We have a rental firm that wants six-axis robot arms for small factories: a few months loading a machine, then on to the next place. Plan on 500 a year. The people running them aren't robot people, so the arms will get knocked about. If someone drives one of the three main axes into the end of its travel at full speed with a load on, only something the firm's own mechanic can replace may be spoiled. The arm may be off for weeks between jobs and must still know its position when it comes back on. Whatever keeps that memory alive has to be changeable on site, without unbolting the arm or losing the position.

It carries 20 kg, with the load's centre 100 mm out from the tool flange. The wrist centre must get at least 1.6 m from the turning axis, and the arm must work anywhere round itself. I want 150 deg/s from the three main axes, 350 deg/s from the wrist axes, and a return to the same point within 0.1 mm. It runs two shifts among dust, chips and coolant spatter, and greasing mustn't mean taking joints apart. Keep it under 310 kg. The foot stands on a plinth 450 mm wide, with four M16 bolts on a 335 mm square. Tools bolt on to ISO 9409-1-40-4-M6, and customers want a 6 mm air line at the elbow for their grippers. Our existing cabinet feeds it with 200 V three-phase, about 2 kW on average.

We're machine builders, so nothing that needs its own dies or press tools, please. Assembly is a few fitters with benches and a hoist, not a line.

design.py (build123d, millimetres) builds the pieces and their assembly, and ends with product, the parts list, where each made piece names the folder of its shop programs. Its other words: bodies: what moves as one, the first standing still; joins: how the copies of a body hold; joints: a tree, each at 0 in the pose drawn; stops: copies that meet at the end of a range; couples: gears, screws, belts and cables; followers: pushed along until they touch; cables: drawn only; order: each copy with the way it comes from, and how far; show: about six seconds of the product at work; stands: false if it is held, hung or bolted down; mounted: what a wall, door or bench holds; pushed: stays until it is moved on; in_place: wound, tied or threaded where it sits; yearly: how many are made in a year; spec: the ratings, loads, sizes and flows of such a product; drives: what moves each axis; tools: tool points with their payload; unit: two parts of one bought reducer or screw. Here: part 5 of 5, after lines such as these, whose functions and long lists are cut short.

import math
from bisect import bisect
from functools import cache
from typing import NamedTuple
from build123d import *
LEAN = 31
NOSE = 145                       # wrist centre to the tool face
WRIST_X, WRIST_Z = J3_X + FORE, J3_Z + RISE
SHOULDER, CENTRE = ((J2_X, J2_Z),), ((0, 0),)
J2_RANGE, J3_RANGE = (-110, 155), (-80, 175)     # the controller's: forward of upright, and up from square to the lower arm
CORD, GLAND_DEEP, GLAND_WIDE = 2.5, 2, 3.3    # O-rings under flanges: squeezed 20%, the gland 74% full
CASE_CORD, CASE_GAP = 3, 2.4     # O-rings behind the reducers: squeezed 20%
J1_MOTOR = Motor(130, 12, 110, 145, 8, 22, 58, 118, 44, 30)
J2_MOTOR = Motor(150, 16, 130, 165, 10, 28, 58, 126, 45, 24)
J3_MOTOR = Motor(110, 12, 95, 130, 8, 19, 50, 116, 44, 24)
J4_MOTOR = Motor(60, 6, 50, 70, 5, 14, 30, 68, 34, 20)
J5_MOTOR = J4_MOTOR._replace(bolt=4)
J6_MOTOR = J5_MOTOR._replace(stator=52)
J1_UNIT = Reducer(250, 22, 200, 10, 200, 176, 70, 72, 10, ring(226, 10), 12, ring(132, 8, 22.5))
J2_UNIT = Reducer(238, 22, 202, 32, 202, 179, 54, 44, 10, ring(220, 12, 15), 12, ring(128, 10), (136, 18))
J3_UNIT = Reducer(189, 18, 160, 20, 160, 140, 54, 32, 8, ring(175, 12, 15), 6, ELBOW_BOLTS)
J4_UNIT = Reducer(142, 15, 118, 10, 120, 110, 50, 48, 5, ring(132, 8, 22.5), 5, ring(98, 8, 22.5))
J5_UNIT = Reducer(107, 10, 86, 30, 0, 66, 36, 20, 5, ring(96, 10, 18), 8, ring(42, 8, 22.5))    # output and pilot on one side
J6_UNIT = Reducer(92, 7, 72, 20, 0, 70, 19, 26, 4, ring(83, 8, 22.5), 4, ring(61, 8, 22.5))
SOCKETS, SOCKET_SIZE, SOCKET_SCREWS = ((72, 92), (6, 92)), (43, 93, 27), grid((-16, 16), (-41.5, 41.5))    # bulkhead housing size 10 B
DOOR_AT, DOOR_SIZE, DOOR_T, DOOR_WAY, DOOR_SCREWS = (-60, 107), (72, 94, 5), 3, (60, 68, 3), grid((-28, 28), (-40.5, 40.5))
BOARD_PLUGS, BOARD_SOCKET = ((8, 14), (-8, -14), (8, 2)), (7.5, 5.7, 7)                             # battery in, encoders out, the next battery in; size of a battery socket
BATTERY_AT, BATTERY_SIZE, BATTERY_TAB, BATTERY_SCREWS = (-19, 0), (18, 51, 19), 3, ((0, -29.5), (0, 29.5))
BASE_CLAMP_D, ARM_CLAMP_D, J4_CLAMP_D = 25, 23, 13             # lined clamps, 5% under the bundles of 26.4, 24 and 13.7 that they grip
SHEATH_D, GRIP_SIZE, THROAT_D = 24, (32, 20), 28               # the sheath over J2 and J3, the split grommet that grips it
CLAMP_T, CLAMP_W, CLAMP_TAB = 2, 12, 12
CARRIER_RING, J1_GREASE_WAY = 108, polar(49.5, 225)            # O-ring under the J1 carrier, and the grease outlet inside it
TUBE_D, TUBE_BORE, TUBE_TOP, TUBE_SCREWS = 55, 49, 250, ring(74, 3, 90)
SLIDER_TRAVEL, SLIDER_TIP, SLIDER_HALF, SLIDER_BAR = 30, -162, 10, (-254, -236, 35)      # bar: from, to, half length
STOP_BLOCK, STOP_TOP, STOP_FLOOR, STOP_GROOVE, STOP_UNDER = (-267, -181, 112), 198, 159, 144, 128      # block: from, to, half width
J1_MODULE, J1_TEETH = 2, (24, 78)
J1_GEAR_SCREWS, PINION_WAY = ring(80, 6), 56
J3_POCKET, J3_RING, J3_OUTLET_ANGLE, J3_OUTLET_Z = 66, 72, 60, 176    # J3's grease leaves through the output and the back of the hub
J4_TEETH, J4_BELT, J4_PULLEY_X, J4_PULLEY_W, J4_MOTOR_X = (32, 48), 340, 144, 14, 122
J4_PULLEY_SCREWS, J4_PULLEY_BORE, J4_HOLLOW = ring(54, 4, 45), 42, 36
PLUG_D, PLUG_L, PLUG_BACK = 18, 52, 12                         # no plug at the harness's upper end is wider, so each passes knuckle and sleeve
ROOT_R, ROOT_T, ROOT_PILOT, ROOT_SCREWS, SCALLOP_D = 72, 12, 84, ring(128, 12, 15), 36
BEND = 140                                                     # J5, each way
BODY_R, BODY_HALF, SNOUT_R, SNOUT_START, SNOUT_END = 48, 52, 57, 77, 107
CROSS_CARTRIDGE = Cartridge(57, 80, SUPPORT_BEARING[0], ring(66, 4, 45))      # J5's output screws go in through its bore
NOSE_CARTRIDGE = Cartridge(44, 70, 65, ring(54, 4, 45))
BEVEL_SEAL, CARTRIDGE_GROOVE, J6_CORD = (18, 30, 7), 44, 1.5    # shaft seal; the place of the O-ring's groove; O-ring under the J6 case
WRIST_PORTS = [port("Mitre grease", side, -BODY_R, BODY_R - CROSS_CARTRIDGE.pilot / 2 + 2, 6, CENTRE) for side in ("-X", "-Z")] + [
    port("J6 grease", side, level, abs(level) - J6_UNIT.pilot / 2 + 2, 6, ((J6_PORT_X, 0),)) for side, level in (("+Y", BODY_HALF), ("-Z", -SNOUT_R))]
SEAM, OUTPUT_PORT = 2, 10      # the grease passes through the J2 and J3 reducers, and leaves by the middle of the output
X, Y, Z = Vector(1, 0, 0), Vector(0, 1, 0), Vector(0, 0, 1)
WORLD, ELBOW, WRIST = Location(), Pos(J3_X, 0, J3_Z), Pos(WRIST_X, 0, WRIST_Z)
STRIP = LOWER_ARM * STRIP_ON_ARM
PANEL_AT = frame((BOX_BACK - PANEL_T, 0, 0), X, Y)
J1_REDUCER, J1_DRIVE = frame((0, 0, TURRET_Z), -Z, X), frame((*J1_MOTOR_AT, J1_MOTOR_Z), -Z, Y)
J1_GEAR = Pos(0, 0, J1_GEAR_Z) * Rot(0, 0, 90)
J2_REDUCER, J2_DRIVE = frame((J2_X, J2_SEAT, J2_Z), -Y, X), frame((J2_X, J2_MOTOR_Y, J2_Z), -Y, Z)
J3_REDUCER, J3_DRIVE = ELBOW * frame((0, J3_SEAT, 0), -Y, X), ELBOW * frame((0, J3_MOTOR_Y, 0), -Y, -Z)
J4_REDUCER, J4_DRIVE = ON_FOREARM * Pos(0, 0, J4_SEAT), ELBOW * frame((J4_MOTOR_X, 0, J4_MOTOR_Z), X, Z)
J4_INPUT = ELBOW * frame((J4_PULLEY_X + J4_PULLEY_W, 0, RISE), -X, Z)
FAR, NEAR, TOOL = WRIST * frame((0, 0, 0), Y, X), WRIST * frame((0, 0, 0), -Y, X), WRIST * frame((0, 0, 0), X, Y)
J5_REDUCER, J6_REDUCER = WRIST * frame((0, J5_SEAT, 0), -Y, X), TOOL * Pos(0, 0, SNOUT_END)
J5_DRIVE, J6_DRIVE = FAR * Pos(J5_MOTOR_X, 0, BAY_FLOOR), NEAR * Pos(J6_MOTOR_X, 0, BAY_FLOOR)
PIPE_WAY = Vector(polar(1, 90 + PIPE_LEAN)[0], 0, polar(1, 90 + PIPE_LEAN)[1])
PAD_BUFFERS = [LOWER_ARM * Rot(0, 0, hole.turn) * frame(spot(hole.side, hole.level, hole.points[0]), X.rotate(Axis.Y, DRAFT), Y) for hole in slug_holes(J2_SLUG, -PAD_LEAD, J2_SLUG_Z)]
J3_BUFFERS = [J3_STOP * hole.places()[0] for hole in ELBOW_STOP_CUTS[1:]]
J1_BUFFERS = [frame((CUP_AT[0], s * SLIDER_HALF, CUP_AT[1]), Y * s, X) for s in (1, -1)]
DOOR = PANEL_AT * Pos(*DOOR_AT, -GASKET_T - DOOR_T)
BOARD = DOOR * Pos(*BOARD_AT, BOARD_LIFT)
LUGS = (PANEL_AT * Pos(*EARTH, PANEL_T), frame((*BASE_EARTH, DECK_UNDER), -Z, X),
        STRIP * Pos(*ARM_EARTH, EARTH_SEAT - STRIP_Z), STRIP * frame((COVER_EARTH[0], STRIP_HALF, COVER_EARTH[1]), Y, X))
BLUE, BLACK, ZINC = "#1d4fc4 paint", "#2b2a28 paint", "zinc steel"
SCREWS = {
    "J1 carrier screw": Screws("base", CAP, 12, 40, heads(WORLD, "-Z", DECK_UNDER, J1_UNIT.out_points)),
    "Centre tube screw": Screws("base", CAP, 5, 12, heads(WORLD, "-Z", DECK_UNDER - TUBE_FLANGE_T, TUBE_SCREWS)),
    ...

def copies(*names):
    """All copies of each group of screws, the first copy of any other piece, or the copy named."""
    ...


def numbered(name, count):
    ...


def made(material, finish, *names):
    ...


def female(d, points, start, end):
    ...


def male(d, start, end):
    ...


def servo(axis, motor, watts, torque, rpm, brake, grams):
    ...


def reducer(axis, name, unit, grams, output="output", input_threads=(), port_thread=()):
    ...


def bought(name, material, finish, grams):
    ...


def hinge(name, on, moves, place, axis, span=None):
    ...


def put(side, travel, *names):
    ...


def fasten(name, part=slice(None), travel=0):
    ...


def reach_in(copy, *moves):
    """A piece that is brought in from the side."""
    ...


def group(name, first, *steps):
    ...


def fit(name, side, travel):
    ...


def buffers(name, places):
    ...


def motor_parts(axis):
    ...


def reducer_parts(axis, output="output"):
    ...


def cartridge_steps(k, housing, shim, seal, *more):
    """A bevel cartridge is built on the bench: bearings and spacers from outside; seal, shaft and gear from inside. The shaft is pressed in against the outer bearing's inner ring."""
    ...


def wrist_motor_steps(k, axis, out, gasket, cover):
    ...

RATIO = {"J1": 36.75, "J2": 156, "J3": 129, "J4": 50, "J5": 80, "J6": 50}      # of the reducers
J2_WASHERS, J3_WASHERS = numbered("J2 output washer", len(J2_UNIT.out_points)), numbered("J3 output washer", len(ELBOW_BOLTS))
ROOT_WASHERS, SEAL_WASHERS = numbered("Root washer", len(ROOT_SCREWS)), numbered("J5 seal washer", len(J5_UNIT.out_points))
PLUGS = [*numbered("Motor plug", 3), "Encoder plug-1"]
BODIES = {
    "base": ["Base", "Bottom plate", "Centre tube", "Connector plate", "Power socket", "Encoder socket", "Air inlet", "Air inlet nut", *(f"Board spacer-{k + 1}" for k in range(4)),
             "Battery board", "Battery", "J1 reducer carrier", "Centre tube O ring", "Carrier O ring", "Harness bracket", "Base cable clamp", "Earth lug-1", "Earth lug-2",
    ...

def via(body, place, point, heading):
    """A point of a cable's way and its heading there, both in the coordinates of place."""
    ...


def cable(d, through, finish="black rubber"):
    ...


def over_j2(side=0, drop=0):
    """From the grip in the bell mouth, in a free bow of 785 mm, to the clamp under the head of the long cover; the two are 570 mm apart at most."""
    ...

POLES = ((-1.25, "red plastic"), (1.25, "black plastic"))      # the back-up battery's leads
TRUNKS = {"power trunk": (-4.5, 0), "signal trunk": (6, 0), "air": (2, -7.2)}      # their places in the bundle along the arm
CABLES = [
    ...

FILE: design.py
    *(cable(1.6, [via("base", DOOR, (BATTERY_AT[0] + pole, BATTERY_AT[1] + 12, DOOR_T + BATTERY_SIZE[2]), Z), via("base", BOARD, (BOARD_PLUGS[0][0] + pole, BOARD_PLUGS[0][1], 1.6 + BOARD_SOCKET[2]), -Z)], finish)
      for pole, finish in POLES),
    *(cable(1.6, [via("base", BOARD, (BOARD_PLUGS[1][0] + pole, BOARD_PLUGS[1][1], 1.6), Z), via("base", PANEL_AT, (-30, 100 + pole, 120), X),
                  via("base", PANEL_AT, (SOCKETS[1][0] - 9 + pole, SOCKETS[1][1] - 11, 20), -Z)], finish)
      for pole, finish in POLES),
    cable(4, [via("base", PANEL_AT, (SOCKETS[0][0] - 11, SOCKETS[0][1] - 25, 20), Z), via("base", PANEL_AT, (-10, 62, 48), -X), via("base", PANEL_AT, (-58, 65, 22), (-1, 0, -0.8)),
              via("base", LUGS[0], (3.5, 3.5, 2.5), (-1, -1, 0))], "green plastic"),    # earth
    cable(4, [via("base", LUGS[0], (0, 5, 2.5), Y), via("base", WORLD, (-300, -80, 70), X), via("base", WORLD, (-150, -66, 84), X), via("base", WORLD, (-50, -120, 90), X),
              via("base", WORLD, (-50, -62, 94), -X), via("base", WORLD, (-108, -28, 104), Y), via("base", LUGS[1], (-5, 0, 2.5), X)], "green plastic"),
    cable(4, [over_j2(*TRUNKS["power trunk"])[-1], via("lower arm", STRIP, (-50, 18, -27), (0, 1, -0.6)), via("lower arm", STRIP, (-82, 40, -56), (-1, 0, -0.7)),
              via("lower arm", LUGS[2], (3.5, -3.5, 2.5), -X)], "green plastic"),
    cable(4, [via("lower arm", LUGS[2], (5, 0, 2.5), X), via("lower arm", STRIP, (-112, 48, -50), (0.3, 0, 1)), via("lower arm", LUGS[3], (-5, 0, 2.5), X)], "green plastic"),
]

product = {
    "name": "Six-axis industrial robot arm, 20 kg",
    "yearly": 500,
    "pieces": {
        **made("cast iron", BLACK, "Base"),
        **made("ductile iron", BLUE, "Turret"),
        **made("aluminium A356", BLUE, "Lower arm", "Elbow housing", "Forearm", "Wrist body"),      # the foundry heat-treats the links to T6
        **made("aluminium A356", BLUE, "Elbow lid", "Side cover", "Far side cover"),
        **made("aluminium 6061-T6", BLUE, "Knuckle", "Shoulder cap", "Stand off", "Post"),
        **made("aluminium 6061-T6", "aluminium", "J1 motor base", "J4 bracket", "Pulley", "Pulley flange", "J4 motor pulley", "J4 pulley"),
        **made("mild steel S235", BLUE, "Guide pipe", "Guard clamp"),
        **made("steel C45", BLUE, "Stop dog"),
        **made("alloy steel 42CrMo4", "blackened steel", "Elbow stop", "Stop slider"),
        **made("aluminium 6063-T6", "black anodised aluminium", "J1 buffer"),
        **made("aluminium 1050-H14", "aluminium", "Pad buffer", "Elbow buffer"),
        **made("structural steel S355", BLUE, "Cable guard", "Cable cover", "Hose clip"),
        **made("steel DC01", BLACK, "Connector plate", "Bottom plate", "Battery hatch", "Stop cover"),
        **made("steel DC01", ZINC, "Motor plate", "Retainer", "Cross retainer", "Harness bracket", "Junction plate"),
        **made("stainless steel 304", "steel", "Shim", "Cross shim", "Belt shim"),
        **made("steel C45", "steel", "Centre tube", "Cartridge", "Cross cartridge", "Bearing spacer", "Inner spacer"),
        **made("steel C45", BLUE, "J4 hub"),
        **made("steel C45", "blackened steel", "Nose ring", "Tool flange"),
        **made("alloy steel 42CrMo4", "steel", "Bevel shaft"),
        **made("case-hardening steel 16MnCr5", "steel", "J1 pinion", "J1 centre gear"),
        **made("acetal (POM)", "black plastic", "Guard tube", "Cable sleeve", "Tube liner"),
        **made("acetal (POM)", "blue plastic", "Bell mouth"),
        **made("rubber NBR", "black rubber", "Gasket", "Far gasket", "Hatch gasket"),
        **servo("J1", J1_MOTOR, 1300, 8.3, 4500, 10, 8100), **servo("J2", J2_MOTOR, 2000, 9.55, 5000, 12, 12000), **servo("J3", J3_MOTOR, 1200, 4.0, 5000, 5, 6000),
        **servo("J4", J4_MOTOR, 400, 1.27, 6000, 1.3, 1700), **servo("J5", J5_MOTOR, 400, 1.27, 6000, 1.5, 1700), **servo("J6", J6_MOTOR, 200, 0.64, 6000, 1.3, 1400),
        **reducer("J1", "hollow cycloidal reducer of the RV-100C class, 36.75:1, with angular-contact main bearings", J1_UNIT, 19500, "carrier", female(5, J1_GEAR_SCREWS, -17, -10.1)),
        **reducer("J2", "cycloidal reducer of the RV-160N class, 156:1, with angular-contact main bearings", J2_UNIT, 22100, port_thread=female(OUTPUT_PORT, CENTRE, J2_UNIT.out, J2_UNIT.out - 20)),
        **reducer("J3", "cycloidal reducer of the RV-80N class, 129:1, with angular-contact main bearings", J3_UNIT, 9300),
        **reducer("J4", "hollow strain wave reducer size 32, 50:1, sealed and greased for life, with crossed-roller bearing", J4_UNIT, 3100, "output", female(4, J4_PULLEY_SCREWS, -18, -10.1)),
        **reducer("J5", "high-torque strain wave reducer size 25, 80:1, 82 N m rated, 178 peak and 332 momentary, sealed and greased for life, with input shaft and crossed-roller bearing", J5_UNIT, 1700),
        **reducer("J6", "strain wave reducer size 20, 50:1, with crossed-roller bearing", J6_UNIT, 900),
        **{f"{axis} O ring": {"bought": f"ORING {unit.pilot - 2 * CASE_CORD}x{CASE_CORD}"} for axis, unit in (("J1", J1_UNIT), ("J2", J2_UNIT), ("J3", J3_UNIT))},
        **{f"{name} O ring": {"bought": f"ORING {bore}x{CORD}"} for name, bore in (
            ("J1 motor", J1_MOTOR.pilot), ("J2 motor", J2_MOTOR.pilot), ("J3 motor", J3_MOTOR.pilot), ("Centre tube", TUBE_D), ("Carrier", CARRIER_RING),
            ("J3 output", J3_RING), ("Cartridge", NOSE_CARTRIDGE.ring), ("Cross", CROSS_CARTRIDGE.ring))},
        "J6 O ring": {"bought": f"ORING {J6_UNIT.pilot}x{J6_CORD}"},
        "Centre seal": bought("radial shaft seal 55x72x8 NBR", "rubber NBR", "black rubber", 18),
        "J4 seal": bought("radial shaft seal 120x150x12 NBR", "rubber NBR", "black rubber", 90),
        "Bevel seal": bought("radial shaft seal 18x30x7 NBR", "rubber NBR", "black rubber", 6),
        "Harness seal": bought("split compression seal for a 58 mm bore, gripping 7 lines of 6 to 12 mm, IP65", "rubber NBR", "black rubber", 90),
        "J5 seal washer": bought("bonded seal washer M8, 8.7x14x1", "steel", ZINC, 0.7),
        "J3 output washer": {"bought": "ISO7089 M6"},
        "Root washer": bought("washer ISO 7092 M6, 300 HV", "steel", "blackened steel", 0.8),
        "Cable grip": bought(f"split strain-relief grommet for a {GRIP_SIZE[0]} mm bore and a {SHEATH_D} mm bundle", "rubber NBR", "black rubber", 10),
        "J4 belt": bought(f"timing belt HTD {J4_BELT}-5M-9", "rubber", "black rubber", 12),
        "J5 belt": bought("timing belt HTD 475-5M-9", "rubber", "black rubber", 16),
        "J6 belt": bought("timing belt HTD 615-5M-9", "rubber", "black rubber", 21),
        "Bevel bearing inner": {"bought": "BEARING 6902"}, "Bevel bearing outer": {"bought": "BEARING 6902"},      # with C3 clearance, for the m5 journal
        "Support bearing inner": bought("sealed ball bearing 6815, 75x95x10", "bearing steel", "steel", 60),
        "Support bearing outer": bought("sealed ball bearing 6815, 75x95x10", "bearing steel", "steel", 90),
        "Mitre gear": bought("mitre gear, module 1.5, 20 teeth, hardened and ground, bore 10 with a 3 mm cross hole", "steel", "steel", 45),
        "Cross pin": bought("slotted spring pin ISO 8752 3x22", "spring steel", "blackened steel", 1),
        "Jack pin": bought("slotted spring pin ISO 8752 6x28", "spring steel", "blackened steel", 4),
        "J2 output washer": {"bought": "ISO7089 M12"},
        "Base cable clamp": bought(f"rubber-lined cable clip DIN 3016, {BASE_CLAMP_D} mm, {CLAMP_W} wide", "steel", ZINC, 16),
        "Arm cable clamp": bought(f"rubber-lined cable clip DIN 3016, {ARM_CLAMP_D} mm, {CLAMP_W} wide", "steel", ZINC, 11),
        "J4 cable clamp": bought(f"rubber-lined cable clip DIN 3016, {J4_CLAMP_D} mm, {CLAMP_W} wide", "steel", ZINC, 8),
        "Earth lug": bought("toothed ring terminal M5 for 2.5 mm2", "copper", "tin", 0.5),    # its crimp barrel is left out
        "Air outlet": bought("straight push-in union block for 6 mm hose, self-sealing, 10 bar", "aluminium", "black plastic", 25),
        "Circlip": bought("circlip DIN 471 15x1", "spring steel", "blackened steel", 1),
        "Key": bought("parallel key DIN 6885 A 5x5x18", "steel", "steel", 3),
        "Power socket": bought("heavy-duty panel socket size 10 B, 42 poles + earth, 10 A 250 V, keyed for power", "aluminium", "dark grey paint", 220),
        "Encoder socket": bought("heavy-duty panel socket size 10 B, 42 poles + earth, 10 A 250 V, keyed for signals", "aluminium", "dark grey paint", 200),
        "Motor plug": {**bought("M12 panel socket with plug, M-coded, 5 poles + earth, 8 A 630 V, M16x1.5 mounting", "brass", "nickel", 45), **male(16, 0, -PLUG_BACK)},
        "Encoder plug": {**bought("M12 panel socket with plug, A-coded, 12 poles, screened, M16x1.5 mounting", "brass", "nickel", 40), **male(16, 0, -PLUG_BACK)},
        "Grease union": {**bought("straight push-in union M6, 6 mm hose, for grease", "brass", "nickel", 7), **male(6, 0, -7)},
        "Grease outlet": {**bought("bulkhead push-in coupling M10, 6 mm hose, self-sealing, for grease", "brass", "nickel", 20), **male(10, 0, -12)},
        "Grease outlet nut": {"bought": "ISO4035 M10", "finish": ZINC},
        "Air inlet": {**bought("bulkhead push-in coupling M10, 6 mm hose", "brass", "nickel", 20), **male(10, 0, -12)},
        "Air inlet nut": {"bought": "ISO4035 M10", "finish": ZINC},
        "Board spacer": {"bought": "STANDOFF M3x10"},
        "Battery": bought("encoder back-up battery pack 3.6 V 2.4 Ah, lithium primary, with fuse and plug", "plastic", "black plastic", 30),
        "Battery board": bought("encoder back-up board 36x60, with two battery sockets, each behind a diode", "FR4", "green plastic", 8),
        **{name: {"bought": f"{s.standard} M{s.d}x{s.length}", "finish": s.finish} for name, s in SCREWS.items()},
    },
    "bodies": {body: copies(*names, *(name for name, s in SCREWS.items() if s.body == body)) for body, names in BODIES.items()},
    "joins": [[a, b, "press"] for a, b in (
        ("Centre seal-1", "Turret-1"), ("J4 seal-1", "Elbow housing-1"), ("Guide pipe-1", "Knuckle-1"), ("Harness seal-1", "Turret-1"), ("Tube liner-1", "Centre tube-1"),
        ("Cable grip-1", "Bell mouth-1"), ("Cable grip-2", "Cable sleeve-1"),
        ("Bevel seal-1", "Cross cartridge-1"), ("Bevel seal-2", "Cartridge-1"),
        *((f"Board spacer-{k}", "Battery hatch-1") for k in (1, 2, 3, 4)),
        *((f"Jack pin-{k}", "Forearm-1") for k in (1, 2)), *((f"Cross pin-{k}", f"{name}-{k}") for name in ("Bevel shaft", "Mitre gear") for k in (1, 2)),
        *((f"Pulley flange-{k}", f"Pulley-{2 * k - 1}") for k in (1, 2)), *((f"Bevel bearing inner-{k}", f"Bevel shaft-{(k + 1) // 2}") for k in (1, 2, 3, 4)))]
    + [[f"{buffer}-{k}", on, "glue"] for buffer, on in (("Pad buffer", "Lower arm-1"), ("Elbow buffer", "Elbow stop-1")) for k in (1, 2)],
    "joints": [
        hinge("J1", "base", "turret", J1_REDUCER, Z, [-180, 180]),
        hinge("J2", "turret", "lower arm", J2_REDUCER, Y, [end + LEAN for end in J2_RANGE]),
        hinge("J3", "lower arm", "elbow", J3_REDUCER, -Y, [end + LEAN for end in J3_RANGE]),
        hinge("J4", "elbow", "forearm", J4_REDUCER, X, [-200, 200]),
        hinge("J5", "forearm", "wrist", WRIST, Y, [-BEND, BEND]),
        hinge("J6", "wrist", "flange", J6_REDUCER, X, [-360, 360]),
        {**hinge("J1 stop", "base", "stop slider", Pos(sum(SLIDER_BAR[:2]) / 2, 0, STOP_FLOOR), Y, [-SLIDER_TRAVEL, SLIDER_TRAVEL]), "type": "slide"},
        hinge("J1 gear", "turret", "J1 gear", J1_GEAR, Z), hinge("J1 rotor", "turret", "J1 rotor", J1_DRIVE, Z),
        hinge("J2 rotor", "turret", "J2 rotor", J2_DRIVE, Y), hinge("J3 rotor", "elbow", "J3 rotor", J3_DRIVE, -Y),
        hinge("J4 input", "elbow", "J4 input", J4_INPUT, X), hinge("J4 rotor", "elbow", "J4 rotor", J4_DRIVE, X),
        hinge("J5 input", "forearm", "J5 input", J5_REDUCER, Y), hinge("J5 rotor", "forearm", "J5 rotor", J5_DRIVE, Y),
        hinge("J6 input", "wrist", "J6 input", TOOL * Pos(0, 0, BODY_HALF), X), hinge("cross shaft", "wrist", "cross shaft", NEAR * Pos(0, 0, BODY_HALF), Y),
        hinge("J6 rotor", "forearm", "J6 rotor", J6_DRIVE, Y),
    ],
    "followers": [{"joint": "J1 stop", "between": copies("Stop slider", "Stop dog"), "pushed": True}],
    "stops": [{"joint": "J1 stop", "at": s * SLIDER_TRAVEL, "between": copies(f"J1 buffer-{k}", "Base")} for k, s in ((1, 1), (2, -1))],
    "couples": [
        {"follows": "J1 gear", "drive": "J1", "ratio": -RATIO["J1"], "between": copies("J1 reducer input", "J1 reducer carrier"), "unit": True},
        {"follows": "J1 rotor", "drive": "J1 gear", "ratio": -J1_TEETH[1] / J1_TEETH[0], "between": copies("J1 pinion", "J1 centre gear")},
        {"follows": "J2 rotor", "drive": "J2", "ratio": RATIO["J2"], "between": copies("J2 reducer input", "J2 reducer output"), "unit": True},
        {"follows": "J3 rotor", "drive": "J3", "ratio": -RATIO["J3"], "between": copies("J3 reducer input", "J3 reducer case"), "unit": True},
        {"follows": "J4 input", "drive": "J4", "ratio": -RATIO["J4"], "between": copies("J4 reducer input", "J4 reducer output"), "unit": True},
        {"follows": "J4 rotor", "drive": "J4 input", "between": copies("J4 motor pulley", "J4 pulley"), "belt": "J4 belt-1"},
        {"follows": "J5 input", "drive": "J5", "ratio": -RATIO["J5"], "between": copies("J5 reducer input", "J5 reducer output"), "unit": True},
        {"follows": "J5 rotor", "drive": "J5 input", "between": ["Pulley-1", "Pulley-2"], "belt": "J5 belt-1"},
        {"follows": "J6 input", "drive": "J6", "ratio": -RATIO["J6"], "between": copies("J6 reducer input", "J6 reducer output"), "unit": True},
        {"follows": "cross shaft", "drive": "J6 input", "ratio": 1, "between": ["Mitre gear-1", "Mitre gear-2"]},
        # bending J5 turns this belt too, one to one, and the controller corrects for it
        {"follows": "J6 rotor", "drive": "cross shaft", "between": ["Pulley-3", "Pulley-4"], "belt": "J6 belt-1"},
    ],
    # rated and peak: the motor's torque (8.3, 9.55, 4.0, 1.27, 1.27, 0.64 N m; peak 2.8 times that) through the gearing at 80%, within the reducer's rating.
    # With 20 kg centred 100 mm off the flange, the controller plans starts and stops with at most 1000 N m of J1, 1600 of J2 and 700 of J3, and keeps the load's acceleration,
    # the centripetal part included, within 1 g, so that J1 has its top speed only with the load drawn in. With all inertial terms J5 then takes 105 N m (51 at rest; its brake holds 120),
    # and the bearings of J1 and J4 are tilted by 2410 and 540 N m, where 2450 and 580 are allowed; the controller works out both moments along the path, and slows any move that would pass these.
    # The peaks serve emergency stops, for which those bearings take twice as much, and J5's reducer 332 N m where 206 arise.
    # J1 could reach 197 deg/s; its drive is capped at 150, 2985 rpm of the motor, which its end stop can take.
    "drives": [{"joint": axis, "by": copies(f"{axis} motor stator", f"{axis} motor rotor"), "rated": rated, "peak": peak, "speed": speed, "brake": True, **({"with": "J5"} if axis == "J6" else {})}
               for axis, rated, peak, speed in (("J1", 790, 2200, 150), ("J2", 1190, 3300, 175), ("J3", 410, 1150, 187), ("J4", 75, 210, 400), ("J5", 81, 178, 400), ("J6", 25, 70, 600))],
    "tools": [{"on": "Tool flange-1", "at": [WRIST_X + NOSE, 0, WRIST_Z], "payload_kg": 20}],
    "cables": CABLES,
    "order": [
        group("J1 unit", reducer_parts("J1", "carrier"), put(Z, 30, "J1 centre gear"), fasten("J1 gear screw"), put(Z, 40, "J1 O ring")),
        group("turret", ["Turret"], put(-Z, 60, "Centre seal"), fit("J1 unit", -Z, 50), fasten("J1 case screw"), put(-Z, 40, "Stop dog"), fasten("Dog screw")),
        {"put": ["Base-1"]}, fasten("Deck plug", travel=80),
        group("stop slider", ["Stop slider"], *buffers("J1 buffer", J1_BUFFERS), *(fasten("J1 buffer screw", slice(k, k + 1), 70) for k in (0, 1))),
        fit("stop slider", Z, 70), put(Z, 20, "Stop cover"), fasten("Stop cover screw"),
        put(Z, 90, "Carrier O ring"), fit("turret", Z, 90), fasten("J1 carrier screw"),      # the base hangs in a stand that is open below
        put(-Z, 140, "Centre tube O ring"), put(-Z, 280, "Centre tube"), fasten("Centre tube screw"), put(-Z, 30, "Earth lug-2", "Grease union"), fasten("Base earth screw"),
        put(Z, 170, "Tube liner"), reach_in("Harness seal-1", Z * 20, X * -70, Z * 250),
        group("J1 drive", motor_parts("J1"), put(-Z, 40, "J1 pinion"), fasten("J1 set screw")), put(Z, 30, "J1 motor O ring-2"), put(Z, 40, "J1 motor base"), put(Z, 30, "J1 motor O ring"),
        fit("J1 drive", Z, 90), fasten("J1 motor screw"), fasten("J1 grease plug"), fasten("J1 vent plug"),
        put(-Y, 60, "J2 O ring"), put(-Y, 80, *reducer_parts("J2")[:2]), fasten("J2 case screw"),
        group("J2 drive", motor_parts("J2"), put(-Y, 60, "J2 reducer input"), fasten("J2 input screw")), put(Y, 150, "J2 motor O ring"),
        fit("J2 drive", Y, 150), fasten("J2 motor screw"), fasten("J2 grease plug"),
        put(-Y, 20, "Cable guard"), put(-Y, 20, "Guard clamp"), fasten("Guard screw"),
        group("lower arm", ["Lower arm"], *buffers("Pad buffer", PAD_BUFFERS), put(Y, 60, "J3 output O ring"), fasten("J3 outlet plug")),
        fit("lower arm", -Y, 60), put(-Y, 60, *J2_WASHERS), fasten("J2 output screw"), fasten("J2 outlet plug", travel=80),
        put(-Y, 50, "Shoulder cap"), fasten("Cap screw"),
        group("J4 unit", reducer_parts("J4"), put(-X, 20, "J4 pulley"), fasten("J4 pulley screw")),
        group("J4 drive", motor_parts("J4"), put(X, 50, "J4 bracket"), fasten("J4 motor screw"), put(X, 40, "J4 motor pulley"), fasten("J4 set screw")),
        group("J3 drive", motor_parts("J3"), put(-Y, 60, "J3 reducer input"), fasten("J3 input screw", travel=80)),
        group("J4 hub", ["J4 hub"], put(X, 140, "Guard tube"), fasten("Guard tube screw")),
        group("elbow stop", ["Elbow stop"], *buffers("Elbow buffer", J3_BUFFERS)),
        group("junction", ["Junction plate"], put(Y, 30, *PLUGS)),
        group("elbow", ["Elbow housing"], put(-Y, 70, "J3 O ring"), put(-Y, 90, *reducer_parts("J3")[:2]), fasten("J3 case screw"), put(Z, 130, "J4 cable clamp"), fasten("J4 clamp screw", travel=130),
              put(Y, 140, "J3 motor O ring"), fit("J3 drive", Y, 230), fasten("J3 motor screw"), fasten("J3 grease plug"),
              fit("J4 unit", X, 130), fasten("J4 case screw"), put(X, 40, "J4 seal"), fit("J4 hub", X, 140), fasten("J4 hub screw"),
              put(Z, 20, *numbered("Belt shim", 2)), fit("J4 drive", Z, 80), {"put": copies("J4 belt"), "in_place": "wound"}, fasten("J4 bracket screw"),
              fit("junction", Y, 30), put(Y, 30, "Air outlet", "Arm cable clamp-2"), fasten("Junction screw"), fasten("Air outlet screw"), fasten("Elbow clamp screw"),
              put(Y, 30, "Arm cable clamp-3"), fasten("Loop clamp screw"), fasten("Lug screw"), fasten("J4 vent plug")),
        fit("elbow", Y, 60), put(-Y, 40, *J3_WASHERS), fasten("J3 output screw"), fit("elbow stop", -X, 70), fasten("Elbow stop screw"), put(X, 30, "Forearm"),
        *(reach_in(copy, X * 30, Vector(0, *at)) for pair, at in zip(zip(ROOT_WASHERS, copies("Root screw")), ROOT_SCREWS) for copy in pair),      # driven by a long key along the tube
        group("J5 unit", reducer_parts("J5"), put(Y, 30, "Pulley-2"), fasten("J5 pulley screw")),
        group("wrist body", ["Wrist body"], *(fasten("Wrist grease plug", slice(k, k + 1)) for k in range(len(WRIST_PORTS)))),
        fit("wrist body", X, 120), fit("J5 unit", Y, 80), fasten("J5 case screw"), put(-Y, 130, *SEAL_WASHERS), fasten("J5 output screw"),
        *cartridge_steps(0, "Cross cartridge", "Cross shim", "Cross O ring", put(-Y, 60, "Support bearing inner", "Support bearing outer"), put(-Y, 50, "Cross retainer"), put(-Y, 40, "Pulley-4"), fasten("J6 pulley screw")),
        fit("cartridge1", -Y, 100), fasten("Cartridge screw", slice(0, 4)),
        *cartridge_steps(1, "Cartridge", "Shim", "Cartridge O ring"), fit("cartridge2", X, 110), put(X, 60, "Retainer"), fasten("Cartridge screw", slice(4, 8)),
        put(X, 50, "J6 reducer input"), fasten("J6 input screw"), put(X, 30, "J6 O ring"), put(X, 50, *reducer_parts("J6")[:2]), put(X, 40, "Nose ring"), fasten("J6 case screw"), put(X, 20, "Tool flange"), fasten("Flange screw"),
        *wrist_motor_steps(0, "J5", Y, "Far gasket", "Far side cover"), *wrist_motor_steps(1, "J6", -Y, "Gasket", "Side cover"),
        group("cable guide", ["Knuckle"], put(PIPE_WAY, 40, "Guide pipe")), fit("cable guide", -Y, 40), fasten("Knuckle screw"),
        group("bell mouth", ["Bell mouth"], put(-PIPE_WAY, 30, "Cable grip")), fit("bell mouth", PIPE_WAY, 40), fasten("Bell mouth screw"),      # on the harness, once that is through the pipe
        put(-Y, 120, "Cable sleeve"), put(-Y, 30, "Cable grip-2", "Earth lug-3"), fasten("Arm earth screw"),
        fasten("Arm post stud"), put(-Y, 30, "Stand off", "Post"), put(-Y, 40, "Arm cable clamp"), put(-Y, 50, "Cable cover"), fasten("Stand off screw"),
        put(-Y, 20, "Hose clip-1", "Hose clip-2", "Hose clip-3"), fasten("Post screw"), fasten("Clip screw"), put(Plane(LUGS[3]).z_dir, 20, "Earth lug-4"), fasten("Cover earth screw"),
        put(Z, 60, "Elbow lid"), fasten("Lid screw"),
        group("connector plate", ["Connector plate"], put(-X, 40, "Power socket", "Encoder socket", "Air inlet", "Grease outlet"), fasten("Socket screw"),
              put(X, 30, "Air inlet nut", "Grease outlet nut", "Earth lug-1", "Harness bracket"), fasten("Plate earth screw"),
              fasten("Harness bracket screw"), put(Z, 40, "Base cable clamp"), fasten("Base clamp screw")),
        fit("connector plate", -X, 140), fasten("Connector plate screw"), fasten("Vent plug"), put(-Z, 20, "Bottom plate"), fasten("Bottom plate screw"),
        group("battery hatch", ["Battery hatch"], put(-X, 30, *numbered("Board spacer", 4)), put(X, 30, "Hatch gasket", "Battery board", "Battery"), fasten("Board screw"), fasten("Battery screw")),
        fit("battery hatch", -X, 60), fasten("Hatch screw"),
    ],
    "show": [
        {"move": {"J1": -35, "J2": 55, "J3": 15, "J5": 50}, "seconds": 1.3},
        {"move": {"J2": 70, "J3": 15, "J5": 35, "J6": 90}, "seconds": 0.7},
        {"move": {"J2": 25, "J3": 15, "J5": 70}, "seconds": 0.7},
        {"move": {"J1": 80, "J2": 45, "J3": 45, "J4": 110, "J5": -75, "J6": -180}, "seconds": 1.6},
        {"move": {"J2": 65, "J3": 30, "J4": 0, "J5": 55, "J6": -270}, "seconds": 1},
        {"move": {"J1": 0, "J2": 0, "J3": 0, "J4": 0, "J5": 0, "J6": 0}, "seconds": 1.3},
    ],
    "stands": False,
    "mounted": ["Base-1"],
    "spec": {"grams": 268000, "volts": 200, "watts": 2000, "mates": [["Tool flange-1", "PCD 40"], ["Base-1", "holes 335"]]},
}
